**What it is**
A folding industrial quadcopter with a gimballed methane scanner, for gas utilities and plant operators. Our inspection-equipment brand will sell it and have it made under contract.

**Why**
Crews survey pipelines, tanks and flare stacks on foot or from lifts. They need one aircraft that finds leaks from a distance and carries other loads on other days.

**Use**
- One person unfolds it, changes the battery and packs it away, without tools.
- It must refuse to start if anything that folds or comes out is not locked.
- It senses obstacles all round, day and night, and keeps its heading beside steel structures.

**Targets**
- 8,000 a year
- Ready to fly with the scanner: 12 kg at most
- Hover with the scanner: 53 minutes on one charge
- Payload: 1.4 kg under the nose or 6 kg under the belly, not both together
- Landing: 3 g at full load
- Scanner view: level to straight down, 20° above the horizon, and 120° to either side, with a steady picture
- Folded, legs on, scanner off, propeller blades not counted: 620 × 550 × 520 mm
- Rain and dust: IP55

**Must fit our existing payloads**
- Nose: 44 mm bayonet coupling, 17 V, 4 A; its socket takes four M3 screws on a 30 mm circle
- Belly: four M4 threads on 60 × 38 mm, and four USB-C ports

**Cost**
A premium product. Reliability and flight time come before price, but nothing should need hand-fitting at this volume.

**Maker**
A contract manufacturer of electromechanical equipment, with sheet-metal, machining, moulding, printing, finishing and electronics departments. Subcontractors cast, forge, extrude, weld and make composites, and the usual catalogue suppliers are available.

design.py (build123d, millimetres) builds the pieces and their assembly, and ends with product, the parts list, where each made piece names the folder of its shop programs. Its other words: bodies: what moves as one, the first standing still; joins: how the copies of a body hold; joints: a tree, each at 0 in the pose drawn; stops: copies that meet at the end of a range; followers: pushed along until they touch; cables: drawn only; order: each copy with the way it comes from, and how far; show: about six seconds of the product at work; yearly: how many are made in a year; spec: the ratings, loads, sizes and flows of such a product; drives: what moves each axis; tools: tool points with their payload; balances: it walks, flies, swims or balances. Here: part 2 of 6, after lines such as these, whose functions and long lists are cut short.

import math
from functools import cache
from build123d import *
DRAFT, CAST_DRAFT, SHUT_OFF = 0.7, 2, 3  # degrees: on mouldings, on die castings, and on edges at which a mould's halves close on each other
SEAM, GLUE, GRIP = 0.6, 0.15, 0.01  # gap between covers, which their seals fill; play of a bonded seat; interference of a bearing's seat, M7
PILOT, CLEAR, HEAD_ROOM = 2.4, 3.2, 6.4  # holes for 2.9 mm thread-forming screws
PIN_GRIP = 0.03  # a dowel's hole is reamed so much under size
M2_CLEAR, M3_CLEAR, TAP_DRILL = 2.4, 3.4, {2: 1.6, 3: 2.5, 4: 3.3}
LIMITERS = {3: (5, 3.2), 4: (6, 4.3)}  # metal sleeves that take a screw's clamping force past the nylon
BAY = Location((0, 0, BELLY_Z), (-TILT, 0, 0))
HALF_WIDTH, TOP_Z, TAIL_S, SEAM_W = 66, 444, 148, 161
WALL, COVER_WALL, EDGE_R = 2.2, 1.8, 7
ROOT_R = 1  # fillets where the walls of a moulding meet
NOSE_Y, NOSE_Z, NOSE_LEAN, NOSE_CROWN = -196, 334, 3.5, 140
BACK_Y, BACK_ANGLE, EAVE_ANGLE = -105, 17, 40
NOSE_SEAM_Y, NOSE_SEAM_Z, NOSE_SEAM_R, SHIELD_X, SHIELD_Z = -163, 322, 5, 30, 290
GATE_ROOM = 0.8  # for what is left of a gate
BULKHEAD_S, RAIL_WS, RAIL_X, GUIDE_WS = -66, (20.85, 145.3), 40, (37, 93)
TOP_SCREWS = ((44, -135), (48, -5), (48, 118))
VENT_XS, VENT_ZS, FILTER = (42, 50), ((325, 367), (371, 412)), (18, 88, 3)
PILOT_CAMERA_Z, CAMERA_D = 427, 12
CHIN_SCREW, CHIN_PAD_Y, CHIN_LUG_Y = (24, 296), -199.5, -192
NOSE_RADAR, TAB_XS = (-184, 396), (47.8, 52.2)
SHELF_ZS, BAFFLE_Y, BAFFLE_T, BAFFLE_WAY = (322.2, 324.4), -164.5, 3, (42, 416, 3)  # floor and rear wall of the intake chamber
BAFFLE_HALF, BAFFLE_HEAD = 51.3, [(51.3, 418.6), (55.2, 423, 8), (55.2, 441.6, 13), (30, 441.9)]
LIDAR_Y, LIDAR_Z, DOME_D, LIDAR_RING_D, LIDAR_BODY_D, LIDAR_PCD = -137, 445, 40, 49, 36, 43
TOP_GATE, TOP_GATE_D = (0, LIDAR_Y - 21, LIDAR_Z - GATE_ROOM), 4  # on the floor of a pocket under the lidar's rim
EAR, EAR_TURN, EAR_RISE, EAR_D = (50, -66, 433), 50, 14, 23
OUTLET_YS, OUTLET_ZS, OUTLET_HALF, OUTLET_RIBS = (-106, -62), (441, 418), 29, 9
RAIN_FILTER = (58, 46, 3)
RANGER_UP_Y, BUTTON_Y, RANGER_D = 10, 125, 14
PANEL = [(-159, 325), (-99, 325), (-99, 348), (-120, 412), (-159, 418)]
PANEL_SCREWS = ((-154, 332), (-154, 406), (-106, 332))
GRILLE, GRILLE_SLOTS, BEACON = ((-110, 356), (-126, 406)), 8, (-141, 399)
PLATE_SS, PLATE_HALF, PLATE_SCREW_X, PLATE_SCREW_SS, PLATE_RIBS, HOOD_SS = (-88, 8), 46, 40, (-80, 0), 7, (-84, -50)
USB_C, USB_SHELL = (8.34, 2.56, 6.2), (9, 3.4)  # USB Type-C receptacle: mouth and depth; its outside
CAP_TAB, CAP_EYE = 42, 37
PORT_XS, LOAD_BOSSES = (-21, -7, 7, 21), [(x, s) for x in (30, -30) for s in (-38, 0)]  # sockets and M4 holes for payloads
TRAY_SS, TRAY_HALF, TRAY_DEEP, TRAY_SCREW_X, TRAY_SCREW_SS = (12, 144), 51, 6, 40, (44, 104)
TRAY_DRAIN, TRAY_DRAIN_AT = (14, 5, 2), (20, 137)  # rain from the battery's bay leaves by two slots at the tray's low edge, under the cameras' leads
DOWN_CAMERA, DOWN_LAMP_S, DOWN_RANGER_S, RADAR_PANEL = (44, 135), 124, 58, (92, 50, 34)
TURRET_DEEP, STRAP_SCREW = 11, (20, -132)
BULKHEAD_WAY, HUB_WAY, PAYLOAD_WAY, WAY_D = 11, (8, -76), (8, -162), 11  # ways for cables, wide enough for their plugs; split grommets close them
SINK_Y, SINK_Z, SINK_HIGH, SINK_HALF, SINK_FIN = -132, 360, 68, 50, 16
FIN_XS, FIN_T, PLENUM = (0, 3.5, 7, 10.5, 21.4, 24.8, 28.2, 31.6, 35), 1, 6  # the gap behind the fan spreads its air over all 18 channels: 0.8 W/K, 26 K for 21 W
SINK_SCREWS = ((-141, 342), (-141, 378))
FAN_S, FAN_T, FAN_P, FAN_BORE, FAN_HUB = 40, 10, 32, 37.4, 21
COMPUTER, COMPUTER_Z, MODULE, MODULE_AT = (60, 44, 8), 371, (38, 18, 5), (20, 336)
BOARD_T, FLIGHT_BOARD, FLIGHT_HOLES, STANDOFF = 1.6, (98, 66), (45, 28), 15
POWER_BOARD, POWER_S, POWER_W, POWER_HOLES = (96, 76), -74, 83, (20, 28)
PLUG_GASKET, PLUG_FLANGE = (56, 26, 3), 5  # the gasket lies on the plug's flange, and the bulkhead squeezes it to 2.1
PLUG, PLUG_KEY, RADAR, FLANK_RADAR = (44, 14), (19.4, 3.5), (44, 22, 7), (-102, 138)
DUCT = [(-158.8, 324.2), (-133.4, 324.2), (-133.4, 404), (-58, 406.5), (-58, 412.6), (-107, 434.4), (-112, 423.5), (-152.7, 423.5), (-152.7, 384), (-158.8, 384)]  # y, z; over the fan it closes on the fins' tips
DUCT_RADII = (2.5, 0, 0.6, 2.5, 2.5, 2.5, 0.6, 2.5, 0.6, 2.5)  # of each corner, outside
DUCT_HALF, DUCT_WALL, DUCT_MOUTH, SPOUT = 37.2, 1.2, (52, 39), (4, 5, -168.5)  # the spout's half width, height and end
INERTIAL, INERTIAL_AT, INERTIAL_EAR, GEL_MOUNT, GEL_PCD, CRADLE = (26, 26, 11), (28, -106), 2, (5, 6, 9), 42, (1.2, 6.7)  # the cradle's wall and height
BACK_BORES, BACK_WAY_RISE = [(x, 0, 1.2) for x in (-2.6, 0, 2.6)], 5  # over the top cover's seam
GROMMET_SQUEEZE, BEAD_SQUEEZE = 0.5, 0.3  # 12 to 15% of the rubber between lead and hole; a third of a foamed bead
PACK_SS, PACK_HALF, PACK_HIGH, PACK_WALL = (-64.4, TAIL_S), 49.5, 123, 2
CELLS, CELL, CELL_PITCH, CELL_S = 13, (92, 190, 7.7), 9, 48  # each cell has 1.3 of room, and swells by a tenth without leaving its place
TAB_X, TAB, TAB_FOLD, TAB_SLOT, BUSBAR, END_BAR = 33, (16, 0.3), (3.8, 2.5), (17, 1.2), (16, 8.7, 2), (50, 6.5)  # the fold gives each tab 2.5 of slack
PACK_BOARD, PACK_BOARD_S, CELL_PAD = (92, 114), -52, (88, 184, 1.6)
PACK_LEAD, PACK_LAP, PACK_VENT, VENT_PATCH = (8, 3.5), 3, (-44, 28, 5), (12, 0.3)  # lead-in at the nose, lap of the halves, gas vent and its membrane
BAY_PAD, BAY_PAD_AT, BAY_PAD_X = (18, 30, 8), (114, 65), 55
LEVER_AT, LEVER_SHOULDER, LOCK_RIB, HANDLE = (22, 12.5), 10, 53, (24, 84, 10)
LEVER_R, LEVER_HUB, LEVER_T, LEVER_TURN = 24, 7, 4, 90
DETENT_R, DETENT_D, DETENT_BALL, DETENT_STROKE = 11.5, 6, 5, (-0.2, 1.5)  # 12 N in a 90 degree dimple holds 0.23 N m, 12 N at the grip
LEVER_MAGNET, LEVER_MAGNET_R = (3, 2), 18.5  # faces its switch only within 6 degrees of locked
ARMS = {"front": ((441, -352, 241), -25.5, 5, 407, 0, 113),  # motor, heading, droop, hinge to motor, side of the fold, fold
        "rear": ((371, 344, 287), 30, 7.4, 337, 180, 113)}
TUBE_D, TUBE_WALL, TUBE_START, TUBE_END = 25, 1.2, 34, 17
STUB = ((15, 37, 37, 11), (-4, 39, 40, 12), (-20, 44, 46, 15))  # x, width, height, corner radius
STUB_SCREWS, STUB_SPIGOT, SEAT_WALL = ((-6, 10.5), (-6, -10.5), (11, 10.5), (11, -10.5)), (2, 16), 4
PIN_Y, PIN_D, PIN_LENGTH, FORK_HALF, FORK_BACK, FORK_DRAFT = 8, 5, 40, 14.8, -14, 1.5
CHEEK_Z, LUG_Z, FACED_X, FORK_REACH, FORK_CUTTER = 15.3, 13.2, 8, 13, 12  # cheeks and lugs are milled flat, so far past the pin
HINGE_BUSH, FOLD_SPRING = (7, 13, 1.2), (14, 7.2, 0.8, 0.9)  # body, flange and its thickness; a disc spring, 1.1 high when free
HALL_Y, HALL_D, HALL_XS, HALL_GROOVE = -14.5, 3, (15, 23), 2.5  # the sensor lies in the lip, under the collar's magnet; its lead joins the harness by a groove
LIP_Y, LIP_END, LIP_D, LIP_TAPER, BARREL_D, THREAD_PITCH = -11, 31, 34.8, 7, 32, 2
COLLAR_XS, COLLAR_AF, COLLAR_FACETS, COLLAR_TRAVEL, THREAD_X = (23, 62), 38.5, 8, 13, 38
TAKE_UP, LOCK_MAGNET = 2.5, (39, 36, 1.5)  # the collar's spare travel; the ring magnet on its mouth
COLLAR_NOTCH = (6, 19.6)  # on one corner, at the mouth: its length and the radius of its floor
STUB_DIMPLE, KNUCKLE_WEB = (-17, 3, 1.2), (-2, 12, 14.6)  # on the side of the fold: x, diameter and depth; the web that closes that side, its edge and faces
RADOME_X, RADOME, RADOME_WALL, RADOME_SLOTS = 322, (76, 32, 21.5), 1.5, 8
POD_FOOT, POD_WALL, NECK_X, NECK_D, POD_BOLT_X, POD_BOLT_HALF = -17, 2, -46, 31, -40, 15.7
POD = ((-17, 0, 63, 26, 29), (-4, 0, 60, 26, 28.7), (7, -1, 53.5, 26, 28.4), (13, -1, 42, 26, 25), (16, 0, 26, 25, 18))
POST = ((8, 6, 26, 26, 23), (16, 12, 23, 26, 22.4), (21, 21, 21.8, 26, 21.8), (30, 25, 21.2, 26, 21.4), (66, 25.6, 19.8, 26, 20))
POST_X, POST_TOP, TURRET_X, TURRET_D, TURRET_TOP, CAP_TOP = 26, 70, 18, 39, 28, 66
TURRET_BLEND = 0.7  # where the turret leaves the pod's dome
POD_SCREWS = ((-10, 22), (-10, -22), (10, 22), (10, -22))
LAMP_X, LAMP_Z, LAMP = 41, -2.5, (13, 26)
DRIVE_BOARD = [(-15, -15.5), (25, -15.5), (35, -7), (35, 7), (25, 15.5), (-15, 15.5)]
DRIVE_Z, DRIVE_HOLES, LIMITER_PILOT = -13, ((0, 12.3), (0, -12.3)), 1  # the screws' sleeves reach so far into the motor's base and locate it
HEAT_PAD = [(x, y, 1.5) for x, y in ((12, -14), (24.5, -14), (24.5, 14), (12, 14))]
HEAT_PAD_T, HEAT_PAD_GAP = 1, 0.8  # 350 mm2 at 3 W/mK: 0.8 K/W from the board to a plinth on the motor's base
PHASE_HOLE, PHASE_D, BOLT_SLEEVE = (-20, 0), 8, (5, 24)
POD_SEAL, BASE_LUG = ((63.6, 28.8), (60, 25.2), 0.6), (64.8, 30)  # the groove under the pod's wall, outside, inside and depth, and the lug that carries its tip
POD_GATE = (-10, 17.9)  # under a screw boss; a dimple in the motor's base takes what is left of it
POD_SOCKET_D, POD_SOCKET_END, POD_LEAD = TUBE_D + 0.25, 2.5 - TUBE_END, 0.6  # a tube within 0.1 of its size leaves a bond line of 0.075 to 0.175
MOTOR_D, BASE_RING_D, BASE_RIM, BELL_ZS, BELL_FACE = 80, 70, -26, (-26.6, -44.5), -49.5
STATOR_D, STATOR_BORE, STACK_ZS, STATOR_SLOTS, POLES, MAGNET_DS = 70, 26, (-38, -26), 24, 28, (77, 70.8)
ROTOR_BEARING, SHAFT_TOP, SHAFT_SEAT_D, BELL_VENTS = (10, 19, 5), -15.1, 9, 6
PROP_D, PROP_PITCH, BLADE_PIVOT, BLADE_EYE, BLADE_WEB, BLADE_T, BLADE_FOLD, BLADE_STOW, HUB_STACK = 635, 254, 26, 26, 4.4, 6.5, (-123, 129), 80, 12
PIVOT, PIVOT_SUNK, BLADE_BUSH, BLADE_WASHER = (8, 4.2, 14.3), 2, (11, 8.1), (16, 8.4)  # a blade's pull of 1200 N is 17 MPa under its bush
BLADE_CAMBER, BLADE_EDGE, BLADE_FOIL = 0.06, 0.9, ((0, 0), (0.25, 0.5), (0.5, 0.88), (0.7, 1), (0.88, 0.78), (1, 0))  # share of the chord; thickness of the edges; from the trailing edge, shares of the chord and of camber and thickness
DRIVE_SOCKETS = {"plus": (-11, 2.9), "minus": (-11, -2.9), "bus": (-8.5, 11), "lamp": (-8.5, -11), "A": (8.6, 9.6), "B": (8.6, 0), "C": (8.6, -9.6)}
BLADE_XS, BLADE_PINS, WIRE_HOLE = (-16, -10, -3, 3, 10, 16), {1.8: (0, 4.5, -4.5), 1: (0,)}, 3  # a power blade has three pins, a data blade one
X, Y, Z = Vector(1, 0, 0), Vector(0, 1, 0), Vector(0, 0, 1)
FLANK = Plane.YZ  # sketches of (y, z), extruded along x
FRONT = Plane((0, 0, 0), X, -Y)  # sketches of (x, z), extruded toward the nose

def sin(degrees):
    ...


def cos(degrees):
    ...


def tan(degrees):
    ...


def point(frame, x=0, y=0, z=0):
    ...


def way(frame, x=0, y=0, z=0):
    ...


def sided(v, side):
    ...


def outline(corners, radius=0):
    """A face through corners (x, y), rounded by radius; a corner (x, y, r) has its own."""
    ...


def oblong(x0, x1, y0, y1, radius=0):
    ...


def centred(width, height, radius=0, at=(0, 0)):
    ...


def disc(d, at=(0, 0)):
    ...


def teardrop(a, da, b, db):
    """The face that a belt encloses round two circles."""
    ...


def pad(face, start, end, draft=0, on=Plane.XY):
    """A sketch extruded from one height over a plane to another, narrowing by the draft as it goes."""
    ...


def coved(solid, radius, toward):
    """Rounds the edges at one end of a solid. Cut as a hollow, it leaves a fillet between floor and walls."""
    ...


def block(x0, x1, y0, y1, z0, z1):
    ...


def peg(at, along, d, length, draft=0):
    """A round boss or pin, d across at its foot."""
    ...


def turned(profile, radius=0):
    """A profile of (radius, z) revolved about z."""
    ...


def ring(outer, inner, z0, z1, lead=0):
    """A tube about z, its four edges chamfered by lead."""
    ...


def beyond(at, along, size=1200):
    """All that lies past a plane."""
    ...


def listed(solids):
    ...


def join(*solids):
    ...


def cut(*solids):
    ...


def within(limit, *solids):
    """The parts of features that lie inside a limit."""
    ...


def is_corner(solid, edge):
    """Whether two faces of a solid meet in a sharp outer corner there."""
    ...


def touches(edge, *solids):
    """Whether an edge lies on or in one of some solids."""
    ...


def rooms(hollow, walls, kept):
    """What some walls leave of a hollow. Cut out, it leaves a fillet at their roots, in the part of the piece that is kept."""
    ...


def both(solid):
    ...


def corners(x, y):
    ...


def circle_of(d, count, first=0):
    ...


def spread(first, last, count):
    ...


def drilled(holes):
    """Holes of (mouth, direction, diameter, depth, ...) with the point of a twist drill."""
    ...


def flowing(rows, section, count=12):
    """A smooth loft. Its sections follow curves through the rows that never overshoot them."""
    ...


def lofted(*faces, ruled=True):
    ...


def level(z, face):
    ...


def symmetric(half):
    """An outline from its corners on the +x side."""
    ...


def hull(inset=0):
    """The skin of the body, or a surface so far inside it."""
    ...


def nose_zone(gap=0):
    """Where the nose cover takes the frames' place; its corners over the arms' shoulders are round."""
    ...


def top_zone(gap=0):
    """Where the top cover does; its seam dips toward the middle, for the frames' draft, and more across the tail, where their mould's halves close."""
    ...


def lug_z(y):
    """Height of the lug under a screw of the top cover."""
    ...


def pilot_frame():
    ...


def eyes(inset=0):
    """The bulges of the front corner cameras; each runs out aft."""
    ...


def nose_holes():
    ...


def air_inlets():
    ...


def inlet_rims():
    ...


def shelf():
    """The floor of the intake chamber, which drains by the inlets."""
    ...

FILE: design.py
@cache
def nose_moulding():
    pilot = pilot_frame()
    with BuildPart() as nose:
        join(hull(), eyes(), inlet_rims(), peg(point(pilot, z=-5), -Y, 21, 5, 25))
        join([peg((side * CHIN_SCREW[0], NOSE_Y + 3, CHIN_SCREW[1]), -Y, 11, NOSE_Y + 3 - CHIN_PAD_Y, 6) for side in (1, -1)])
        cut(rooms(hull(COVER_WALL), shelf(), hull()), eyes(COVER_WALL))
        add(nose_zone(), mode=Mode.INTERSECT)
        # Tabs under the side covers' screws and ribs under the radar
        tabs = [pad(oblong(*TAB_XS, z - 5, z + 5, 1), -NOSE_SEAM_Y + 10, -y - 5, DRAFT, FRONT) for y, z in PANEL_SCREWS[:2]]
        tabs += [pad(centred(1.4, 20, at=(15, NOSE_RADAR[1])), -NOSE_Y, -NOSE_RADAR[0], DRAFT, FRONT)]
        tabs += [peg((CHIN_SCREW[0], CHIN_PAD_Y, CHIN_SCREW[1]), Y, 6.6, CHIN_LUG_Y - CHIN_PAD_Y - 0.05, 2)]
        join([s for tab in within(hull(COVER_WALL / 2), tabs) for s in both(tab)])
        join(shelf())
        cut(air_inlets())
        cut(peg(point(pilot, z=1), Y, CAMERA_D + GLUE, 12), [peg((side * CHIN_SCREW[0], CHIN_PAD_Y, CHIN_SCREW[1]), Y, CLEAR, 10) for side in (1, -1)])
    return nose.part


def make_nose_cover():
    with BuildPart() as nose:
        add(nose_moulding())
        cut(drilled(nose_holes()))
    return nose.part


def make_air_filter():
    with BuildPart() as foam:
        with BuildSketch():
            RectangleRounded(*FILTER[:2], 2)
        extrude(amount=FILTER[2])
    return foam.part


def baffle_flat():
    """Its outline, notched for the spout and the cover's tabs; the fan's window; the holes for leads. The origin is on the fan's axis."""
    (half, high, _), foot, (x, z, d), tab = SPOUT, SHELF_ZS[1] - 0.6, BAFFLE_WAY, TAB_XS[0] + 0.3
    notches = [(i, at + j) for _, at in PANEL_SCREWS[:2] for i, j in ((BAFFLE_HALF, -4.7), (tab, -4.7), (tab, 4.7), (BAFFLE_HALF, 4.7))]
    rim = [(half, DUCT[0][1] + high), (half, foot), (BAFFLE_HALF, foot), *notches, *BAFFLE_HEAD]
    window = symmetric([(FAN_S / 2 - 0.3, k * (FAN_S / 2 - 0.3), 3) for k in (-1, 1)])
    return symmetric([(i, j - SINK_Z, *r) for i, j, *r in rim]), window, [(k * x, z - SINK_Z, d) for k in (1, -1)]


def make_nose_baffle():
    """Closed-cell foam that shuts the intake chamber off from the electronics; it grips the fan, the duct's spout and the cameras' leads."""
    rim, window, holes = baffle_flat()
    with BuildPart() as foam:
        with BuildSketch():
            add(outline(rim))
            add([outline(window), *(disc(d, at) for *at, d in holes)], mode=Mode.SUBTRACT)
        extrude(amount=BAFFLE_T, dir=Z)
    return foam.part


def make_top_seal():
    """A bead of foamed silicone, cured on the frames' rim and across the bulkhead; it is drawn at its free height."""
    with BuildPart() as bead:
        join(within(top_zone(SEAM), hull()))
        cut(top_zone(-BEAD_SQUEEZE), hull(COVER_WALL), nose_zone(SEAM))
        join([s.cut(top_zone(-BEAD_SQUEEZE)) for s in within(top_zone(SEAM), within(hull(COVER_WALL / 2), BAY * block(-HALF_WIDTH, HALF_WIDTH, BULKHEAD_S - 0.9, BULKHEAD_S + 0.9, SEAM_W - 5, SEAM_W + 5)))])
    return bead.part


def make_nose_seal():
    """The same bead on the nose cover's rim, drawn as the frames squeeze it."""
    with BuildPart() as bead:
        join(within(nose_zone(SEAM), hull().fuse(*eyes())))
        cut(nose_zone(), hull(COVER_WALL), shelf())
    return bead.part


def make_rain_filter():
    """Water-repellent foam under the ribs of the air outlet."""
    with BuildPart() as foam:
        with BuildSketch():
            RectangleRounded(*RAIN_FILTER[:2], 2)
        extrude(amount=RAIN_FILTER[2])
    return foam.part


def rain_filter_frame():
    (front, foot), (high, low) = OUTLET_YS, OUTLET_ZS
    a, b = Vector(0, front, high - 5), Vector(0, foot, low - 1.6)
    return Plane((a + b) / 2, X, (b - a).cross(X)).location


def ear_frame(side):
    """On the face of a rear camera's ear, z outward and y up."""
    out = sided((cos(EAR_TURN) * cos(EAR_RISE), sin(EAR_TURN) * cos(EAR_RISE), sin(EAR_RISE)), side)
    return Plane(sided(EAR, side), Z.cross(out), out).location


def back_frame(y):
    """On the slope of the back, at its middle."""
    return Location((0, y, TOP_Z - (y - BACK_Y) * tan(BACK_ANGLE)), (-BACK_ANGLE, 0, 0))


def sensor_seat(y):
    """A level seat that stands out of the back."""
    return Pos(back_frame(y).position + Z * 3.5)


def outlet(inset=0):
    """The trough behind the lidar, in which the cooling air leaves."""
    (front, foot), (high, low) = OUTLET_YS, OUTLET_ZS
    profile = outline([(front - 12 - inset, high + 6 - inset), (foot - inset / 4, low - inset), (0, low - 2 - inset), (0, high + 12), (front - 12 - inset, high + 12)])
    plan = pad(oblong(-OUTLET_HALF - 5 - inset, OUTLET_HALF + 5 + inset, front - 3 - inset, 10, 6 + inset), high + 10, low - 8, 8)
    trough = (pad(profile, -60, 60, on=FLANK) & plan).solid()
    return trough if inset else trough.fillet(ROOT_R, [e for e in trough.edges() if e.center().Z < high - 3 and e.center().Y < -5 and is_corner(trough, e)])


def top_skin(inset=0):
    r = EAR_D / 2 - inset
    ear = ear_frame(1) * pad(outline([(-r - 3, -30), (r + 3, -30), (r - 0.7, r, r - 1), (0.7 - r, r, r - 1)]), -1.5 * inset, -46)
    seats = [peg(sensor_seat(y).position - Z * (9 + inset), Z, 26 - 2 * inset, 9, 18) for y in (RANGER_UP_Y, BUTTON_Y)]
    skin = hull(inset).fuse(*both(ear), *seats).cut(outlet(inset)).solid()
    if not inset:  # the ears' backs blend into the eaves
        skin = skin.fillet(ROOT_R, [e for e in skin.edges() if e.length > r and e.center().Y < EAR[1] - r and touches(e, both(ear)) and touches(e, hull())])
    return skin


def top_wells(grow=0):
    return [peg((side * x, y, lug_z(y) + 42.5), -Z, HEAD_ROOM + 0.7 + 2 * grow, 40 + grow, DRAFT) for x, y in TOP_SCREWS for side in (1, -1)]


_, PARTITION_Y, PARTITION_Z = point(BAY, 0, BULKHEAD_S, SEAM_W)
BACK_WAY = Plane((0, PARTITION_Y + COVER_WALL / 2, PARTITION_Z + BACK_WAY_RISE), X, -Y).location


def back_notch(grow=0, past=0):
    """An arch in the partition's edge, for the leads to the back."""
    r = WAY_D / 2 + grow
    return outline(symmetric([(r + 0.2, -BACK_WAY_RISE - past), (r, r, r - 0.5)]))


def top_holes():
    """For the rear cameras; a third drill takes off the sprue's stub."""
    cameras = [(point(ear_frame(side), z=1), way(ear_frame(side), z=-1), CAMERA_D + 0.1, 6) for side in (1, -1)]
    return cameras + [((*TOP_GATE[:2], LIDAR_Z), -Z, TOP_GATE_D + 0.2, GATE_ROOM)]


@cache
def top_moulding():
    (front, foot), (high, low) = OUTLET_YS, OUTLET_ZS
    spots = [(side * x, y) for x, y in TOP_SCREWS for side in (1, -1)]
    with BuildPart() as top:
        join(top_skin())
        # A partition comes down onto the bulkhead's seal
        partition = pad(centred(3 * HALF_WIDTH, COVER_WALL + 0.5, at=(0, PARTITION_Y)), PARTITION_Z + 31, PARTITION_Z - 6, DRAFT)
        cut(rooms(top_skin(COVER_WALL), [partition, outlet(COVER_WALL)], top_zone()))
        add(top_zone(), mode=Mode.INTERSECT)
        cut(nose_zone(SEAM))
        join(peg((0, LIDAR_Y, LIDAR_Z - 3.6), Z, LIDAR_RING_D + 1.5, 3.6, 3))
        # A rim round the outlet comes down onto its filter
        join(pad(oblong(-OUTLET_HALF, OUTLET_HALF, front + 2, foot - 1.5, 3), high + 2, low - 6).cut(outlet(COVER_WALL / 2), rain_filter_frame() * beyond((0, 0, 0), Z, 200)))
        cut(pad(oblong(1.5 - OUTLET_HALF, OUTLET_HALF - 1.5, front + 4, foot - 3, 2), low - 6, high + 6))
        blade = outline([(front, high + 1), (front, high - 5), (foot, low - 1.6), (foot + 14, low - 1.4), (foot + 10, low + 2)])
        join([pad(blade, x - 2, x + 2, on=FLANK) & pad(centred(2, 200, at=(x, foot)), low - 3, high + 2, DRAFT) for x in spread(4.5 - OUTLET_HALF, OUTLET_HALF - 4.5, OUTLET_RIBS)])
        join(within(hull(COVER_WALL / 2), [peg((x, y, lug_z(y) + 40), -Z, 10.8, 40, DRAFT) for x, y in spots]))
        cut(top_wells(), BACK_WAY * pad(back_notch(past=3), -1, COVER_WALL + 1))
        cut([peg((x, y, lug_z(y)), Z, CLEAR, 4) for x, y in spots], [peg(sensor_seat(y).position, -Z, RANGER_D + GLUE, 4) for y in (RANGER_UP_Y, BUTTON_Y)])
        cut(pad(centred(TOP_GATE_D + 2, 2 * TOP_GATE_D + 2, 2.5, (0, TOP_GATE[1] + TOP_GATE_D / 2)), LIDAR_Z, TOP_GATE[2], 10))
        cut(peg((0, LIDAR_Y, LIDAR_Z), -Z, LIDAR_BODY_D + 0.5, 5, DRAFT), [peg((x, LIDAR_Y + y, LIDAR_Z), -Z, M2_CLEAR, 5) for x, y in circle_of(LIDAR_PCD, 3, 90)])
    return top.part


def make_top_cover():
    with BuildPart() as top:
        add(top_moulding())
        cut(drilled(top_holes()))
    return top.part


def grille_frame():
    """At the foot of a side cover's grille, x up along it."""
    return Plane((*GRILLE[0], 0), Vector(*GRILLE[1]) - Vector(*GRILLE[0]), Z).location


GRILLE_LONG = math.dist(*GRILLE)


def grille_hood(inset=0):
    long = GRILLE_LONG
    return grille_frame() * lofted(level(0.5 - inset, oblong(inset - 6, long + 5 - inset, inset - 6, 8 - inset, 3)), level(6.5 - inset, oblong(inset - 1, long - inset, inset - 4.5, 1.5 - inset / 2, 1)))


def grille_slots():
    return [grille_frame() * pad(centred(3.2, 4, at=(x, 4)), 2.2, 8, -2) for x in spread(3, GRILLE_LONG - 4, GRILLE_SLOTS)]


def side_cover(side):
    with BuildPart() as cover:
        join(pad(outline(PANEL, 4), 0, COVER_WALL, 20), grille_hood())
        cut(grille_hood(1.4))
        cut(grille_slots())
        cut([peg((*at, 0), Z, CLEAR, 3) for at in PANEL_SCREWS], peg((*BEACON, 0), Z, 5.1, 3))
        if side < 0:
            mirror(about=Plane.YZ, mode=Mode.REPLACE)
    return cover.part


def make_side_cover_left():
    return side_cover(1)


def make_side_cover_right():
    return side_cover(-1)


def belly_rise(x):
    """The floor's draft lifts it so far at x."""
    return round((x - 3) * tan(DRAFT), 2)


def port_hood(inset=0):
    return pad(oblong(inset - 35, 35 - inset, HOOD_SS[0] + inset, HOOD_SS[1] - inset, 6 - inset), inset, inset - 7, 15)


def port_windows():
    return [pad(centred(USB_SHELL[0] + 0.4, USB_SHELL[1] + 0.4, 1.8, (x, sum(HOOD_SS) / 2)), -8, -5, CAST_DRAFT) for x in PORT_XS]


def plate_holes():
    return [((*at, -7), Z, 4, 10.5, 9) for at in LOAD_BOSSES]


def plate_casting():
    spots = [(side * PLATE_SCREW_X, s) for s in PLATE_SCREW_SS for side in (1, -1)]
    with BuildPart() as plate:
        join(pad(oblong(-PLATE_HALF, PLATE_HALF, *PLATE_SS, 7), 0, -2, CAST_DRAFT), port_hood())
        join([pad(oblong(x - 2.4, x + 2.4, HOOD_SS[1] + 8, PLATE_SS[1] - 4, 2), -1, -7, 8) for x in spread(-30, 30, PLATE_RIBS)])
        join([peg((*at, -0.5), Z, 6, 0.5 + belly_rise(PLATE_SCREW_X)) for at in spots])
        join([peg((*at, -1), -Z, 10, 6, 8) for at in LOAD_BOSSES])
        cut(port_hood(1.6))
        cut([peg((*at, -3), Z, M3_CLEAR, 5) for at in spots], port_windows())
    return plate.part


def make_belly_plate():
    """Ties the frame halves, holds the payload sockets and carries the belly's payload."""
    with BuildPart() as plate:
        add(plate_casting())
        cut(tapped(plate_holes()))
    return plate.part


def make_port_cap():
    """Its tab stands free beside the hood, and has an eye for the lanyard."""
    with BuildPart() as cap:
        join(pad(outline([(-31, -13, 4), (31, -13, 4), (31, -7, 1), (CAP_TAB, -6, 4), (CAP_TAB, 6, 4), (31, 7, 1), (31, 13, 4), (-31, 13, 4)]), 0, -1.5))
        join([pad(centred(USB_C[0] + 0.4, USB_C[1] + 0.4, 1.4, (x, 0)), 0, 1) for x in PORT_XS])
        cut(peg((CAP_EYE, 0, 0), -Z, 2, 1.5))
    return cap.part

def tray_skin(inset=0):
    s, wide, long = RADAR_PANEL
    x, y = DOWN_CAMERA
    tub = pad(oblong(inset - TRAY_HALF, TRAY_HALF - inset, TRAY_SS[0] + inset, TRAY_SS[1] - inset, 10 - inset), inset / 4, inset - TRAY_DEEP, 20)
    panel = pad(centred(wide + 4 - 2 * inset, long + 4 - 2 * inset, 6 - inset, (0, s)), inset - TRAY_DEEP + 0.5, inset - TRAY_DEEP - 2.5, 30)
    rim = [pad(oblong(-TRAY_HALF - 0.1, TRAY_HALF + 0.1, TRAY_SS[0] - 0.1, TRAY_SS[1] + 0.1, 10.1), 0, -1.2, 3)] * (not inset)
    if inset == COVER_WALL:  # floors and walls meet in fillets
        tub, panel = (coved(hollow, COVER_WALL / 2, -Z) for hollow in (tub, panel))
    return tub.fuse(panel, *rim, *both(peg((x, y, inset / 4), -Z, 19.4 - 2 * inset, TURRET_DEEP - inset * 1.25, 8)))


def make_belly_tray():
    """Carries what looks down: two cameras, a radar, a ranger and the landing lamp."""
    spots = [(side * TRAY_SCREW_X, s) for s in TRAY_SCREW_SS for side in (1, -1)]
    with BuildPart() as tray:
        join(tray_skin())
        join([pad(oblong(side * x - 1.2, side * x + 1.2, a, b, 1), 0.5 - TRAY_DEEP, -TRAY_DEEP - 2, 10) for side in (1, -1) for x, a, b in ((32, 22, 118), (46, 52, 96), (16, 22, 66))])
        cut(tray_skin(COVER_WALL))
        join([peg((*at, 1 - TRAY_DEEP), Z, 10, TRAY_DEEP - 1 + belly_rise(TRAY_SCREW_X), 3) for at in spots])
        cut([peg((*at, -TRAY_DEEP - 1), Z, HEAD_ROOM + 0.3, TRAY_DEEP - 1, DRAFT) for at in spots])
        cut([peg((*at, -3), Z, CLEAR, 4) for at in spots], [peg((side * DOWN_CAMERA[0], DOWN_CAMERA[1], -TURRET_DEEP - 1), Z, CAMERA_D + GLUE, 4) for side in (1, -1)])
        cut([peg((0, s, -TRAY_DEEP - 1), Z, RANGER_D + GLUE, 4) for s in (DOWN_LAMP_S, DOWN_RANGER_S)])
        cut(both(pad(centred(*TRAY_DRAIN, TRAY_DRAIN_AT), -TRAY_DEEP - 1, 1 + COVER_WALL - TRAY_DEEP)))
    return tray.part


# ---------------------------------------------------------------- avionics and battery


def sink_profile():
    """The extruded section: a base, two flanges, two screw ribs and seventeen fins."""
    fins = [(x - FIN_T / 2, x + FIN_T / 2) for x in FIN_XS] + [(FAN_P / 2 - 2.5, FAN_P / 2 + 2.5)]
    half = [(FIN_T / 2, -SINK_FIN - 3), (FIN_T / 2, -3)]
    for a, b in sorted(fins)[1:]:
        half += [(a, -3), (a, -SINK_FIN - 3), (b, -SINK_FIN - 3), (b, -3)]
    return symmetric(half + [(SINK_HALF - 9, -3), (SINK_HALF - 9, -13), (SINK_HALF, -13), (SINK_HALF, 0)])


def sink_holes():
    holes = [((side * SINK_HALF, y - SINK_Y, z - SINK_Z), -X * side, 3, 12, 10.5) for y, z in SINK_SCREWS for side in (1, -1)]
    holes += [((x, 0, z), -Y, 3, 10, 7) for x, z in corners(*FLIGHT_HOLES)]
    holes += [((x, -SINK_FIN - 3, z), Y, PILOT, 9) for x, z in corners(FAN_P / 2, FAN_P / 2)]
    return holes + [((x, 0, COMPUTER_Z - SINK_Z + z), -Y, 2, 8, 6) for x, z in corners(FAN_P / 2, 18)]


def tapped(holes):
    """Holes as a jig leaves them: a thread stands at its major diameter, and the tap drill runs on past it."""
    solids = []
    for at, along, d, depth, *more in holes:
        thread = more and more != ["ream"]
        solids += drilled([(at, along, TAP_DRILL[d] if thread else d, depth)]) + ([peg(at, along, d, more[0])] if thread else [])
    return solids


def make_heat_sink():
    with BuildPart() as sink:
        with BuildSketch():
            add(outline(sink_profile()))
        extrude(amount=SINK_HIGH / 2, both=True)
        cut(tapped(sink_holes()))
    return sink.part


def duct_skin(inset=0):
    rim = outline([(*at, r) for at, r in zip(DUCT, DUCT_RADII)]).outer_wire()
    return coved(pad(Face(rim.offset_2d(-inset, Kind.INTERSECTION) if inset else rim), -inset / 2, DUCT_HALF - inset, DRAFT, FLANK), 1.5 * DUCT_WALL - inset, X)


def duct_openings():
    """For the fan, the heat sink, which is its rear wall, the spout and the outlet's filter."""
    (half, high, end), (front, floor), (wide, long), wall = SPOUT, DUCT[0], DUCT_MOUTH, DUCT_WALL
    notches = [(centred(5, FAN_S + 0.7, at=(front + 0.6, SINK_Z)), FAN_S / 2 + 0.1), (centred(6, SINK_HIGH + 1.1, at=(SINK_Y - 0.55, SINK_Z)), SINK_HALF),
               (oblong(end - 1, front + 3, floor + wall, floor + high - wall), half - wall)]
    mouth = outline([(-1, -long / 2 - 0.2), (wide / 2, 0.2 - long / 2), (wide / 2, long / 2 - 0.2), (-1, long / 2 + 0.2)])
    return [pad(face, -1, x, DRAFT, FLANK) for face, x in notches] + [Solid.extrude(rain_filter_frame() * level(5, mouth), Z * 50)]


def air_duct(side):
    """Leads the fan's air over the fins to the outlet, apart from the electronics. Rain runs forward down its floor and out by the spout."""
    (half, high, end), (front, floor) = SPOUT, DUCT[0]
    with BuildPart() as duct:
        join(duct_skin(), pad(oblong(end, front + DUCT_RADII[0], floor, floor + high), 0, half, DRAFT, FLANK))
        cut(duct_skin(DUCT_WALL), duct_openings())
        if side < 0:
            mirror(about=Plane.YZ, mode=Mode.REPLACE)
    return duct.part


def make_air_duct_left():
    return air_duct(1)


def make_air_duct_right():
    return air_duct(-1)


def cradle_posts(inset=0):
    return [peg((*at, -inset / 2), Z, GEL_MOUNT[2] + 1.4 - 2 * inset, CRADLE[1] - inset / 2, 3) for at in circle_of(GEL_PCD, 4)]


def make_inertial_cradle():
    """A cross with four hollow posts, bonded to the floor."""
    with BuildPart() as cradle:
        join([Rot(0, 0, a) * pad(centred(GEL_PCD + 12, 12, 5.9), 0, CRADLE[0], 3) for a in (0, 90)], cradle_posts())
        cut(cradle_posts(CRADLE[0]))
    return cradle.part


def blade_pins():
    """The holes for the battery's plug or socket: (x, y, diameter)."""
    return [(x, y, d) for x in BLADE_XS for d in [1.8 if abs(x) > 5 else 1] for y in BLADE_PINS[d]]


def board(shape, screws=(), screw_d=3.2, leads=(), slots=()):
    with BuildPart() as bare:
        with BuildSketch():
            add(shape)
            for *at, d in [*((*at, screw_d) for at in screws), *leads]:
                add(disc(d, at), mode=Mode.SUBTRACT)
            for at in slots:
                add(centred(*TAB_SLOT, 0.5, at), mode=Mode.SUBTRACT)
        extrude(amount=BOARD_T, dir=Z)
    return bare.part


def make_flight_board():
    return board(centred(*FLIGHT_BOARD, 3), corners(*FLIGHT_HOLES))


def power_outline():
    """A cross, whose short arms lie on the frames' lugs."""
    (wide, high), (x, y) = POWER_BOARD, POWER_HOLES
    quarter = [(x + 6, high / 2), (x + 6, y - 4.5), (wide / 2, y - 4.5)]
    return symmetric(quarter + [(i, -j) for i, j in reversed(quarter)])


def gasket_window():
    return [(x * (PLUG[0] / 2 - 0.2), y * (PLUG[1] / 2 - 0.2), 1.5) for x, y in ((1, 1), (-1, 1), (-1, -1), (1, -1))]


def make_plug_gasket():
    """Closed-cell foam that grips the battery's plug and shuts its window in the bulkhead."""
    with BuildPart() as foam:
        with BuildSketch():
            RectangleRounded(*PLUG_GASKET[:2], 3)
            add(outline(gasket_window()), mode=Mode.SUBTRACT)
        extrude(amount=PLUG_GASKET[2])
    return foam.part


def make_power_board():
    return board(outline(power_outline(), 2), corners(*POWER_HOLES), leads=blade_pins())


CELL_ROWS = [(k - (CELLS - 1) / 2) * CELL_PITCH for k in range(CELLS)]
BUSBARS = [(TAB_X * (-1) ** (k + 1), (k - CELLS / 2) * CELL_PITCH, *BUSBAR[:2]) for k in range(1, CELLS)]  # x, y, length and width, from minus to plus
END_BAR_AT = (TAB_X + (BUSBAR[0] - END_BAR[0]) / 2, CELL_ROWS[-1] - (TAB[1] + END_BAR[1]) / 2)
BUSBARS = [(-END_BAR_AT[0], -END_BAR_AT[1], *END_BAR), *BUSBARS, (*END_BAR_AT, *END_BAR)]


def make_battery_board():
    """The tabs pass through its slots and lie against busbars on the open side, where a laser welds them."""
    return board(centred(*PACK_BOARD, 3), leads=blade_pins(), slots=[(k * TAB_X, y) for y in CELL_ROWS for k in (1, -1)])


def pack_skin(inset=0):
    """Half of the battery's case with its handle, from the middle plane to its side."""
    reach, high, half = HANDLE
    face = oblong(PACK_SS[0] - 0.6 + inset, PACK_SS[1] - inset, inset - PACK_HIGH / 2, PACK_HIGH / 2 - inset, 4 - inset)
    lead = Vector(-PACK_LEAD[1], 0, PACK_LEAD[0]).normalized()
    shell = pad(face, -inset / 2, PACK_HALF - inset, DRAFT).cut(beyond(Vector(PACK_SS[0] + PACK_LEAD[0], 0, PACK_HALF) - lead * inset, lead, 300))
    loop = [(TAIL_S - 4, inset - high / 2), (TAIL_S + reach - inset, inset + 8 - high / 2, 7 - inset), (TAIL_S + reach - inset, high / 2 - 8 - inset, 7 - inset), (TAIL_S - 4, high / 2 - inset),
            (TAIL_S - 4, high / 2 - 9 + inset), (TAIL_S + reach - 8 + inset, high / 2 - 15 + inset, 2), (TAIL_S + reach - 8 + inset, 15 - inset - high / 2, 2), (TAIL_S - 4, 9 - inset - high / 2)]
    handle = pad(outline(loop), -inset / 2, half - inset, DRAFT)
    if inset == PACK_WALL:  # floor and walls meet in fillets
        shell, handle = shell.fillet(PACK_WALL / 2, [e for e in shell.edges() if e.bounding_box().min.Z > half]), coved(handle, PACK_WALL / 2, Z)
    return shell.fuse(handle)


def plug_opening():
    """The socket is sealed in here, between the two halves."""
    return pad(centred(8, PLUG[1] + 0.7, 1, (PACK_SS[0], 0)), -1, PLUG[0] / 2 + GLUE, DRAFT)


def pack_lap(k):
    """The tongue along one long wall (k = 1), and the rebate along the other that takes the second half's tongue."""
    inner, play = PACK_HIGH / 2 - PACK_WALL, 0.1 * (k < 0)
    return block(PACK_SS[0] + 6 - play, TAIL_S - 7 + play, k * (inner - 5 * play), k * (inner + PACK_WALL / 2 - 0.1 + play), 0, -k * (PACK_LAP + play))


def make_battery_case():
    with BuildPart() as case:
        join(pack_skin())
        join([pad(outline([(TAIL_S - 1, y - 4), (TAIL_S + 0.6, y - 1.5), (TAIL_S + 0.6, y + 1.5), (TAIL_S - 1, y + 4)]), 0, 30, DRAFT) for y in (LOCK_RIB, -LOCK_RIB)])  # the lever turns over one of them
        cut(pack_skin(PACK_WALL))
        # A groove between two ribs takes the edge of the board.
        join([pad(centred(1.4, PACK_HIGH - 4, at=(PACK_BOARD_S + s, 0)), PACK_HALF - 1, PACK_HALF - 6, DRAFT) for s in (0.85, -BOARD_T - 0.85)])
        join(pack_lap(1))
        cut(plug_opening(), pack_lap(-1), peg((*PACK_VENT[:2], PACK_HALF), -Z, PACK_VENT[2], PACK_WALL + 0.5))
    return case.part


def make_cell_pad():
    with BuildPart() as foam:
        with BuildSketch():
            RectangleRounded(*CELL_PAD[:2], 4)
        extrude(amount=CELL_PAD[2])
    return foam.part


def make_bay_pad():
    """Presses on the battery's side, so that it neither rattles nor slides out by itself."""
    with BuildPart() as foam:
        with BuildSketch():
            RectangleRounded(*BAY_PAD[:2], 2)
        extrude(amount=BAY_PAD[2])
    return foam.part


def lever_hollows():
    """On the lever's underside: a dimple for the ball when locked and one when open, and the magnet's pocket."""
    dimples = [Rot(0, 0, -a) * Pos(DETENT_R, 0, 0) * turned([(0, 0), (2.2, 0), (0.7, 1.5), (0, 1.5)]) for a in (0, LEVER_TURN)]
    return dimples + [peg((LEVER_MAGNET_R, 0, 0), Z, LEVER_MAGNET[0] + 0.1, LEVER_MAGNET[1])]


def make_lock_lever():
    """A quadrant that turns up over the battery's tail, and frees it only when fully open. It bears on its screw's head."""
    hub = LEVER_HUB
    with BuildPart() as lever:
        with BuildSketch() as quadrant:
            add(outline([(-hub, hub, hub), (-hub, -2 * LEVER_R), (2 * LEVER_R, -2 * LEVER_R), (2 * LEVER_R, hub)]))
            Circle(LEVER_R, mode=Mode.INTERSECT)
            fillet([v for v in quadrant.vertices() if math.hypot(v.X, v.Y) > LEVER_R - 1], 3)
        extrude(amount=LEVER_T, dir=Z, taper=DRAFT)
        join(peg((0, 0, 1), Z, 2 * hub - 1.5, LEVER_SHOULDER - 2.2, 2), Rot(0, 0, -45) * pad(oblong(hub - 1.5, LEVER_R - 1.5, -1.6, 1.6, 1.4), 1, LEVER_SHOULDER + 4, 2))
        cut(peg((0, 0, LEVER_SHOULDER), -Z, 5.35, LEVER_SHOULDER, DRAFT), lever_hollows())
    return lever.part


# ---------------------------------------------------------------- arm hinge

ALONG_X = Rot(0, 90, 0)  # lays a piece that was turned about z along x


def lip_side():
    """What lies behind the face on which the open arm stops."""
    return beyond((24, LIP_Y, 0), (-tan(FORK_DRAFT), -1, 0), 200)


def lip_radius(x):
    """The cone of the lip; it is LIP_D across at the collar's mouth."""
    return LIP_D / 2 - (x - COLLAR_XS[0]) * tan(LIP_TAPER)


def stub_holes():
    holes = [((STUB[-1][0], y, z), X, 4.5, FORK_BACK - STUB[-1][0] + 0.5) for y, z in STUB_SCREWS]
    holes += [((STUB_DIMPLE[0], STUB[-1][1] / 2, 0), -Y, *STUB_DIMPLE[1:])]
    return [((0, PIN_Y, 24), -Z, PIN_D - PIN_GRIP, 48, "ream"), *holes, ((-4, HALL_Y, 0), X, HALL_D + 0.1, HALL_XS[1] + 4)]


def stub_cores():
    """The way for the harness, three pockets and the groove for the sensor's lead."""
    root = STUB[-1][0]
    return [peg((root - 3, STUB_SPIGOT[0], 0), X, WAY_D + 1.1, FORK_BACK - root + 3.5, 3.5), pad(oblong(-18.6, -12, -9, 9, 2.4), root, root + 17, 3, FLANK),
            pad(oblong(HALL_Y, 0, -1.5, 1.5), root - 3, root + HALL_GROOVE, 3, FLANK),
            *(pad(centred(11, 4.2, 2, (2, z)), root, root + 9, 3, FLANK) for z in (18.3, -18.3))]


@cache
def stub_casting():
    tip, root, grow = STUB[0][0], STUB[-1][0], (LIP_END + 2) * tan(FORK_DRAFT)
    with BuildPart() as stub:
        for x, wide, high, r in STUB:
            with BuildSketch(FLANK.offset(x)):
                RectangleRounded(wide, high, r)
        loft()
        cut(pad(oblong(-20, 40, -FORK_HALF - grow, FORK_HALF + grow), LIP_END + 2, FORK_BACK, FORK_DRAFT, FLANK).cut(lip_side()))
        # The lip is the open stop, and the collar grips it.
        join(within(pad(centred(60, 19), tip - 1, LIP_END, CAST_DRAFT, FLANK) & lip_side(), peg((tip - 1, 0, 0), X, 2 * lip_radius(tip - 1), LIP_END - tip + 1, LIP_TAPER)))
        join(peg((root, STUB_SPIGOT[0], 0), -X, STUB_SPIGOT[1] - 0.1, 3, 3))
        cut(stub_cores())
    return stub.part


def make_arm_stub():
    with BuildPart() as stub:
        add(stub_casting())
        cut(pad(oblong(PIN_Y - FORK_REACH, 40, -CHEEK_Z, CHEEK_Z, FORK_CUTTER / 2), -FACED_X, STUB[0][0] + 1, on=FLANK))
        cut(tapped(stub_holes()))
    return stub.part


LUG_ZS = (8.5, FORK_HALF - 1.3)
KNUCKLE_HEAD, KNUCKLE_SHOULDER = STUB[0][0] + 0.5, COLLAR_XS[0] - LOCK_MAGNET[2] - TAKE_UP


def knuckle_holes():
    return [((0, PIN_Y, 16), -Z, HINGE_BUSH[0], 32, "ream")]


def knuckle_head():
    """The plate at the barrel's foot, with the two lugs and the web between them."""
    grow = KNUCKLE_HEAD * tan(FORK_DRAFT)
    plate = pad(oblong(-16, 15, -14.2, 14.2, 2), KNUCKLE_SHOULDER, KNUCKLE_HEAD, CAST_DRAFT, FLANK)
    side = pad(outline([(17, -8), (17, 14.8), (-7.2, 14.3, 6), (-7.2, 0.8, 6)]), -15, 15)
    lugs = [side & pad(oblong(-20, 20, *sorted((k * (LUG_ZS[0] - grow), k * (LUG_ZS[1] + grow)))), KNUCKLE_HEAD, -8, FORK_DRAFT, FLANK) for k in (1, -1)]
    web = pad(oblong(*KNUCKLE_WEB[1:], -10, 10), KNUCKLE_HEAD, KNUCKLE_WEB[0], FORK_DRAFT, FLANK)
    return plate.fuse(*listed([lugs, web]))


def knuckle_cuts():
    return [lip_side() & block(0, LIP_END + 1, -30, 0, -30, 30), peg((TUBE_START + 1, 0, 0), -X, 18, TUBE_START + 1.1 - KNUCKLE_HEAD, 3)]


def make_knuckle():
    r, bore, end = BARREL_D / 2, (TUBE_D + GLUE) / 2, COLLAR_XS[1]
    with BuildPart() as knuckle:
        join(knuckle_head(), ALONG_X * turned([(0, KNUCKLE_SHOULDER), (r, KNUCKLE_SHOULDER), (r, end - 1.5), (r - 1.5, end), (bore + 0.5, end), (bore, end - 0.5), (bore, TUBE_START), (0, TUBE_START)]))
        cut(knuckle_cuts(), drilled(knuckle_holes()), [block(-10, FACED_X, -20, 20, k * LUG_Z, k * 20) for k in (1, -1)])
    return knuckle.part


def collar_cone(stock=0):
    return [(lip_radius(x) - 0.02 - stock, x) for x in (COLLAR_XS[0], LIP_END + TAKE_UP)]


def collar_bore(thread_d, stock=0):
    """The cone wedges the stub's lip against the knuckle. It is bored with the thread, and the collar's spare travel takes up 0.3 of scatter and wear."""
    (mouth, end), cone = COLLAR_XS, collar_cone(stock)
    return ALONG_X * turned([(0, mouth), *cone, (cone[1][0] - stock / 4, THREAD_X), (thread_d[0] / 2, THREAD_X), (thread_d[1] / 2, end), (0, end)])


def collar_notch():
    (long, floor), mouth = COLLAR_NOTCH, COLLAR_XS[0]
    return pad(oblong(-floor - 4, -floor, -5, 5), mouth, mouth + long, SHUT_OFF, FLANK)


def collar(thread_d, stock=0):
    mouth, end = COLLAR_XS
    with BuildPart() as sleeve:
        with BuildSketch(FLANK.offset(mouth)) as section:
            RegularPolygon(COLLAR_AF / 2 + 0.3, COLLAR_FACETS, major_radius=False)
            fillet(section.vertices(), 5)
        extrude(amount=end - mouth, taper=DRAFT)
        cut(ALONG_X * turned([(22, end - 7), (24, end - 7), (24, end), (17.6, end)]), collar_bore(thread_d, stock), collar_notch())
    return sleeve.part


def make_lock_collar():
    return collar((BARREL_D, BARREL_D))


def radome_skin(inset=0):
    long, wide, high = RADOME
    return lofted(*[level(z, centred(a - 2 * inset, b - 2 * inset, 4 - inset)) for z, a, b in ((-inset, long, wide), (11 - inset / 2, long - 1, wide - 0.6), (high - inset, long - 20, wide - 6))])


def saddle_skin(inset=0):
    long, wide, _ = RADOME
    rim, knee, foot = Vector(inset, long, wide), Vector(inset / 2 - 7, long - 0.4, wide - 2), Vector(inset - 15.2, long - 1, 14)
    knees = [knee + (end - knee) / 8 for end in (rim, foot)] if inset == RADOME_WALL else [knee]  # eased on the inside
    return lofted(*[level(z, centred(a - 2 * inset, b - 2 * inset, 4 - inset)) for z, a, b in (rim, *knees, foot)])


def radar_shell(skin, toward):
    with BuildPart() as shell:
        join(skin())
        cut(coved(skin(RADOME_WALL), RADOME_WALL / 2, toward), peg((-60, 0, 0), X, TUBE_D + GLUE, 120))
    return shell.part


def make_radome():
    with BuildPart() as radome:
        add(radar_shell(radome_skin, Z))
        cut([pad(centred(3, 3, 0.6, (x, side * (RADOME[1] / 2 - 0.3))), 14, 22, -3) for x in spread(-21, 21, RADOME_SLOTS) for side in (1, -1)])
    return radome.part


def make_radar_saddle():
    return radar_shell(saddle_skin, -Z)


# ---------------------------------------------------------------- motor pods


def pod_loft(rows, inset, count):
    rows = [(z - inset * (k > 0) * (0.4 if k < len(rows) - 1 else 1) - inset * (k == 0) / 2, a, da - 2.1 * inset, b, db - 2.1 * inset) for k, (z, a, da, b, db) in enumerate(rows)]
    return flowing(rows, lambda z, a, da, b, db: level(z, teardrop((a, 0), da, (b, 0), db)), count)


def neck_frame(end):
    return Rot(0, ARMS[end][2], 0)


@cache
def pod_skin(end, inset=0):
    """The pod with its antenna post or turret, or a surface so far inside it."""
    if end == "front":
        r = POST[-1][-1] / 2 - 1.05 * inset
        mast = [pod_loft(POST, inset, 14), Pos(POST_X, 0, 0) * turned([(0, 58), (r - 0.4, 58), (r - 0.55, POST_TOP - inset, 2.5 - inset), (0, POST_TOP - inset)])]
    else:
        r = TURRET_D / 2 - inset
        mast = [Pos(TURRET_X, 0, 0) * turned([(0, POD_FOOT - inset / 2), (r + 0.8, POD_FOOT - inset / 2), (r, TURRET_TOP - inset, inset / 2), (0, TURRET_TOP - inset)])]
    skin = pod_loft(POD, inset, 14).fuse(*mast).solid()
    if end == "rear" and not inset:
        skin = skin.fillet(TURRET_BLEND, [e for e in skin.edges() if (e @ 0.5).X < POST_X and 0 < (e @ 0.5).Z < TURRET_TOP - 1 and e.length > r and touches(e, mast)])
    return skin


def pod_holes(end):
    neck = neck_frame(end)
    return [(point(neck, POD_BOLT_X, 0, 19), way(neck, z=-1), 3.2, 38)]


def socket_core(end):
    """The slide leaves a cone with a level floor; it is bored to the arm's droop afterwards."""
    half = ARMS[end][2] / 2
    return peg(point(neck_frame(end), NECK_X - 2), way(Rot(0, half, 0), 1), TUBE_D - 1.2, POD_SOCKET_END - NECK_X + 2.5, half + DRAFT)


def lamp_slot():
    return pad(centred(6, 16, 2.9, (0, LAMP_Z)), LAMP_X + 1, LAMP_X - 7, DRAFT, FLANK)


def pod_wells(grow=0):
    return [peg((*at, 30), -Z, HEAD_ROOM + 0.7 + 2 * grow, 30 - POD_FOOT - 4.5 + grow, DRAFT) for at in POD_SCREWS]


@cache
def pod_moulding(end):
    neck = neck_frame(end)
    with BuildPart() as pod:
        join(pod_skin(end), neck * peg((10, 0, 0), -X, NECK_D + 1.2, 10 - NECK_X, DRAFT).cut(beyond((0, 0, POD_FOOT + 2.6), -Z) & block(-28, 20, -20, 20, -30, 0)))
        join([neck * pad(oblong(NECK_X, stop, -5, 5, 2), 12 * k, POD_BOLT_HALF * k, 10) for k, stop in ((1, POD_BOLT_X + 6), (-1, -26))])
        join(pad(centred(LAMP[0] + 1, LAMP[1] + 1, LAMP[0] / 2, (0, LAMP_Z)), LAMP_X - 9, LAMP_X, 3, FLANK))
        # Screw bosses and the rib that holds the end of the tube
        bosses = [pad(teardrop((x, y), 11, (x, 1.6 * y), 11), 20, POD_FOOT - 2, DRAFT) for x, y in POD_SCREWS]
        cut(rooms(pod_skin(end, POD_WALL), [bosses, pad(oblong(-TUBE_END - 3.4, -TUBE_END, -34, 34), 20, POD_FOOT + 4, DRAFT)], beyond((0, 0, POD_FOOT), Z)))
        cut(pod_wells(), socket_core(end), lamp_slot())
        cut([peg((*at, POD_FOOT), Z, LIMITERS[3][0], 6) for at in POD_SCREWS])
        if end == "rear":
            join(Pos(TURRET_X, 0, 0) * turned([(14, TURRET_TOP - 1), (17.2, TURRET_TOP - 1), (17.1, TURRET_TOP + 3), (15.5, TURRET_TOP + 3), (15.4, TURRET_TOP, 0.8), (14, TURRET_TOP)]))
            cut(peg((TURRET_X, 0, TURRET_TOP), -Z, 6, 3))
    return pod.part


def pod(end):
    with BuildPart() as body:
        add(pod_moulding(end))
        r, lead = POD_SOCKET_D / 2, POD_LEAD
        cut(neck_frame(end) * ALONG_X * turned([(0, NECK_X - 1), (r + lead + 1, NECK_X - 1), (r, NECK_X + lead), (r, POD_SOCKET_END), (0, POD_SOCKET_END)]), drilled(pod_holes(end)))
    return body.part


def make_front_pod():
    return pod("front")


def make_rear_pod():
    return pod("rear")


def make_antenna_cap():
    r, high = TURRET_D / 2, CAP_TOP - TURRET_TOP
    with BuildPart() as cap:
        with BuildSketch(Plane.XZ):
            add(outline([(r - 2.2, 0), (r - 0.1, 0), (r - 0.7, high, 3), (0, high), (0, high - 1.8), (r - 2.7, high - 1.8, 1.2)]))
        revolve(axis=Axis.Z)
    return cap.part


def lens_skin(inset=0):
    return pad(centred(LAMP[0] - 2 * inset, LAMP[1] - 2 * inset, LAMP[0] / 2 - 0.1 - inset), -inset / 2, 3.6 - inset, 18)


def make_lamp_lens():
    with BuildPart() as lens:
        join(lens_skin())
        cut(lens_skin(1.2))
    return lens.part


def make_drive_board():
    return board(outline(DRIVE_BOARD, 2), DRIVE_HOLES, 2.2, [(*DRIVE_SOCKETS[wire], WIRE_HOLE) for wire in ("plus", "minus", *"ABC")])


def make_heat_pad():
    with BuildPart() as gap_pad:
        with BuildSketch():
            add(outline(HEAT_PAD))
        extrude(amount=HEAT_PAD_T)
    return gap_pad.part


# ---------------------------------------------------------------- rotor motors and propellers

LOWER_BEARING, UPPER_BEARING = STACK_ZS[0], POD_FOOT - ROTOR_BEARING[2]
BASE_UNDER, BASE_BOSS, BELL_INSIDE, HUB_TOP = POD_FOOT - 2.4, POD_FOOT - 5.5, BELL_ZS[1] + 3, LOWER_BEARING - 2


def pod_outline(wide, tip):
    return teardrop((0, 0), wide, (POD[0][3], 0), tip)


def pod_groove():
    outside, inside, deep = POD_SEAL
    return pad(pod_outline(*outside), POD_FOOT, POD_FOOT - deep, 10).cut(pad(pod_outline(*inside), POD_FOOT, POD_FOOT - deep, -10))


def make_pod_seal():
    """A bead of foamed silicone, cured in the base's groove; it is drawn at its free height."""
    outside, inside, _ = POD_SEAL
    crown = pad(pod_outline(*outside), POD_FOOT, POD_FOOT + BEAD_SQUEEZE, 45).cut(pad(pod_outline(*inside), POD_FOOT, POD_FOOT + BEAD_SQUEEZE, -45))
    return solid(pod_groove(), crown)


def base_body(centre):
    """The motor's base round a centre that is given as a profile from its underside to its top."""
    rim, step = MOTOR_D / 2, BASE_RING_D / 2
    shell = turned([(step - 0.3, POD_FOOT, 0.8), (step, POD_FOOT - 4, 1), (rim - 0.2, BASE_RIM + 2.6, 1), (rim, BASE_RIM), (rim - 1.8, BASE_RIM), (rim - 2, BASE_RIM + 1.4),
                    (step - 1.4, BASE_BOSS + 0.2), (step - 2, BASE_UNDER, 1), (15, BASE_UNDER, 1), *centre])
    bosses = [peg((*at, BASE_UNDER + 0.5), -Z, 8, BASE_UNDER + 0.5 - BASE_BOSS, 5) for at in POD_SCREWS] + [peg((*at, POD_FOOT - 0.5), Z, 4.8, DRIVE_Z - POD_FOOT + 0.5, 3) for at in DRIVE_HOLES]
    plinth = pad(outline(HEAT_PAD), DRIVE_Z - HEAT_PAD_GAP, POD_FOOT - 0.5, -CAST_DRAFT)
    pilots = [peg((*at, POD_FOOT), -Z, LIMITERS[3][0] + 0.2, LIMITER_PILOT, CAST_DRAFT) for at in POD_SCREWS]
    inside = turned([(0, BASE_RIM), (rim - 1, BASE_RIM), (rim - 1, BASE_RIM + 2), (step - 0.8, BASE_BOSS + 0.5), (step - 1.6, POD_FOOT - 1), (step - 1.6, POD_FOOT), (0, POD_FOOT)])
    lug = pad(pod_outline(*BASE_LUG), POD_FOOT, BASE_RIM, -CAST_DRAFT).cut(inside)  # the floor under the pod's tip
    return shell.fuse(*bosses, plinth, *listed([lug])).cut(peg((*PHASE_HOLE, POD_FOOT), -Z, PHASE_D, 3, 5), *pilots, peg((*POD_GATE, POD_FOOT), -Z, 4, 0.4, 10), pod_groove())


def base_holes():
    return [((*at, POD_FOOT), -Z, 3, 8, 7) for at in POD_SCREWS] + [((*at, DRIVE_Z), -Z, 2, 8.5, 7.5) for at in DRIVE_HOLES]

def make_motor_base():
    """Both bearings are pressed on the shaft. The lower one is bonded in here, and the upper one slides on its preload washer."""
    seat, bonded, bore = STATOR_BORE / 2 - 0.02, ROTOR_BEARING[1] / 2 + GRIP, ROTOR_BEARING[1] / 2
    low, high = LOWER_BEARING + ROTOR_BEARING[2], UPPER_BEARING - 1
    with BuildPart() as base:
        join(base_body([(14.6, STACK_ZS[1]), (seat, STACK_ZS[1]), (seat, LOWER_BEARING + 0.5), (seat - 0.5, LOWER_BEARING), (bonded + 0.3, LOWER_BEARING), (bonded, LOWER_BEARING + 0.3), (bonded, low),
                        (bore - 1.5, low), (bore - 1.5, high), (bore, high), (bore, POD_FOOT - 0.3), (bore + 0.3, POD_FOOT)]))
        cut(tapped(base_holes()))
    return base.part


def bell_body(wall, centre):
    """The bell between a wall and a centre, both given as profiles; it has vents and a boss over each blade."""
    shell = turned([(9.2, BELL_INSIDE), *wall, (12.5, BELL_ZS[1]), (12.2, BELL_FACE), *centre, (9, HUB_TOP)])
    vents = [Rot(0, 0, a) * pad(teardrop((18, 0), 6, (28, 0), 10), BELL_INSIDE + 0.1, BELL_ZS[1] - 0.1, 5) for a in (45, 90, 135, 225, 270, 315)[:BELL_VENTS]]
    return shell.fuse(*[peg((k * BLADE_PIVOT, 0, BELL_ZS[1] + 0.5), -Z, BLADE_WASHER[0] + 1, BELL_ZS[1] + 0.5 - BELL_FACE, 5) for k in (1, -1)]).cut(*vents)


def bell_holes():
    return [((k * BLADE_PIVOT, 0, BELL_FACE), Z, 4, 11.5, 10) for k in (1, -1)]


def make_motor_bell():
    r, bore, hole = MOTOR_D / 2, MAGNET_DS[0] / 2 + 0.02, SHAFT_SEAT_D / 2
    with BuildPart() as bell:
        join(bell_body([(bore - 1.4, BELL_INSIDE), (bore - 1.2, LOWER_BEARING - 0.5), (bore, LOWER_BEARING - 0.5), (bore, BELL_ZS[0] - 0.3), (bore + 0.3, BELL_ZS[0]), (r, BELL_ZS[0]), (r, BELL_ZS[1] + 1.5), (r - 1.5, BELL_ZS[1])],
                       [(hole, BELL_FACE), (hole, HUB_TOP)]))
        cut(tapped(bell_holes()), [peg((k * BLADE_PIVOT, 0, BELL_FACE), Z, PIVOT[0] - PIN_GRIP, PIVOT_SUNK) for k in (1, -1)])
    return bell.part


ROTOR_JOURNAL = ROTOR_BEARING[0] + GRIP / 2  # k5


def shaft_profile(stock=0):
    """From the top: the journal, the shoulder, the seat in the bell."""
    r, seat, end = ROTOR_JOURNAL / 2 + stock, SHAFT_SEAT_D / 2 + 0.02 + stock, BELL_FACE + 0.3
    return [(r - stock - 0.3, SHAFT_TOP), (r, SHAFT_TOP - 0.3 - stock), (r, LOWER_BEARING), (6.2, LOWER_BEARING), (6.2, HUB_TOP), (seat, HUB_TOP), (seat, end + 0.5 + stock), (seat - stock - 0.5, end)]


def make_motor_shaft():
    end = BELL_FACE + 0.3
    with BuildPart() as shaft:
        with BuildSketch(Plane.XZ):
            Polygon((0, SHAFT_TOP), *shaft_profile(), (0, end), align=None)
        revolve(axis=Axis.Z)
        cut(ring(12, 9.6, POD_FOOT, POD_FOOT + 1.1), tapped([((0, 0, end), Z, 4, 11, 8.5)]))
    return shaft.part


def hub_holes():
    """The pivots fit closely, so that the plate shares the blades' pull with the bell. They stand 0.3 out of it, so that only the middle screw clamps it."""
    return [((0, 0, 2), Z, 4.5, HUB_STACK)] + [((k * BLADE_PIVOT, 0, -1), Z, PIVOT[0] + 0.03, 7, "ream") for k in (1, -1)]


def hub_casting():
    """Lies under the blades' eyes; its post stands on the bell. The origin is on its underside."""
    with BuildPart() as plate:
        join(pad(outline([(-37, -9, 8.5), (0, -14, 14), (37, -9, 8.5), (37, 9, 8.5), (0, 14, 14), (-37, 9, 8.5)]), 3.7, 0, 4))
        join(peg((0, 0, 3), Z, 22, HUB_STACK - 3, 3), peg((0, 0, 0), -Z, 18, 3, 15))
        cut(peg((0, 0, -3), Z, 9.5, 6, 4), turned([(5, HUB_STACK), (5.3, 4.5), (8, 4.5), (8.3, HUB_STACK)]))
    return plate.part


def make_hub_plate():
    with BuildPart() as plate:
        add(hub_casting())
        cut(drilled(hub_holes()))
    return plate.part


def blade_line(radius, chord, share, hand):
    """The cambered middle line of a section, from its trailing to its leading edge, as (y, z)."""
    slope = share * PROP_PITCH / (2 * math.pi * radius)
    wide = chord / math.hypot(1, slope)
    return [Vector((u - 0.58) * wide * hand, (u - 0.5) * wide * slope + f * share * BLADE_CAMBER * chord) for u, f in BLADE_FOIL]
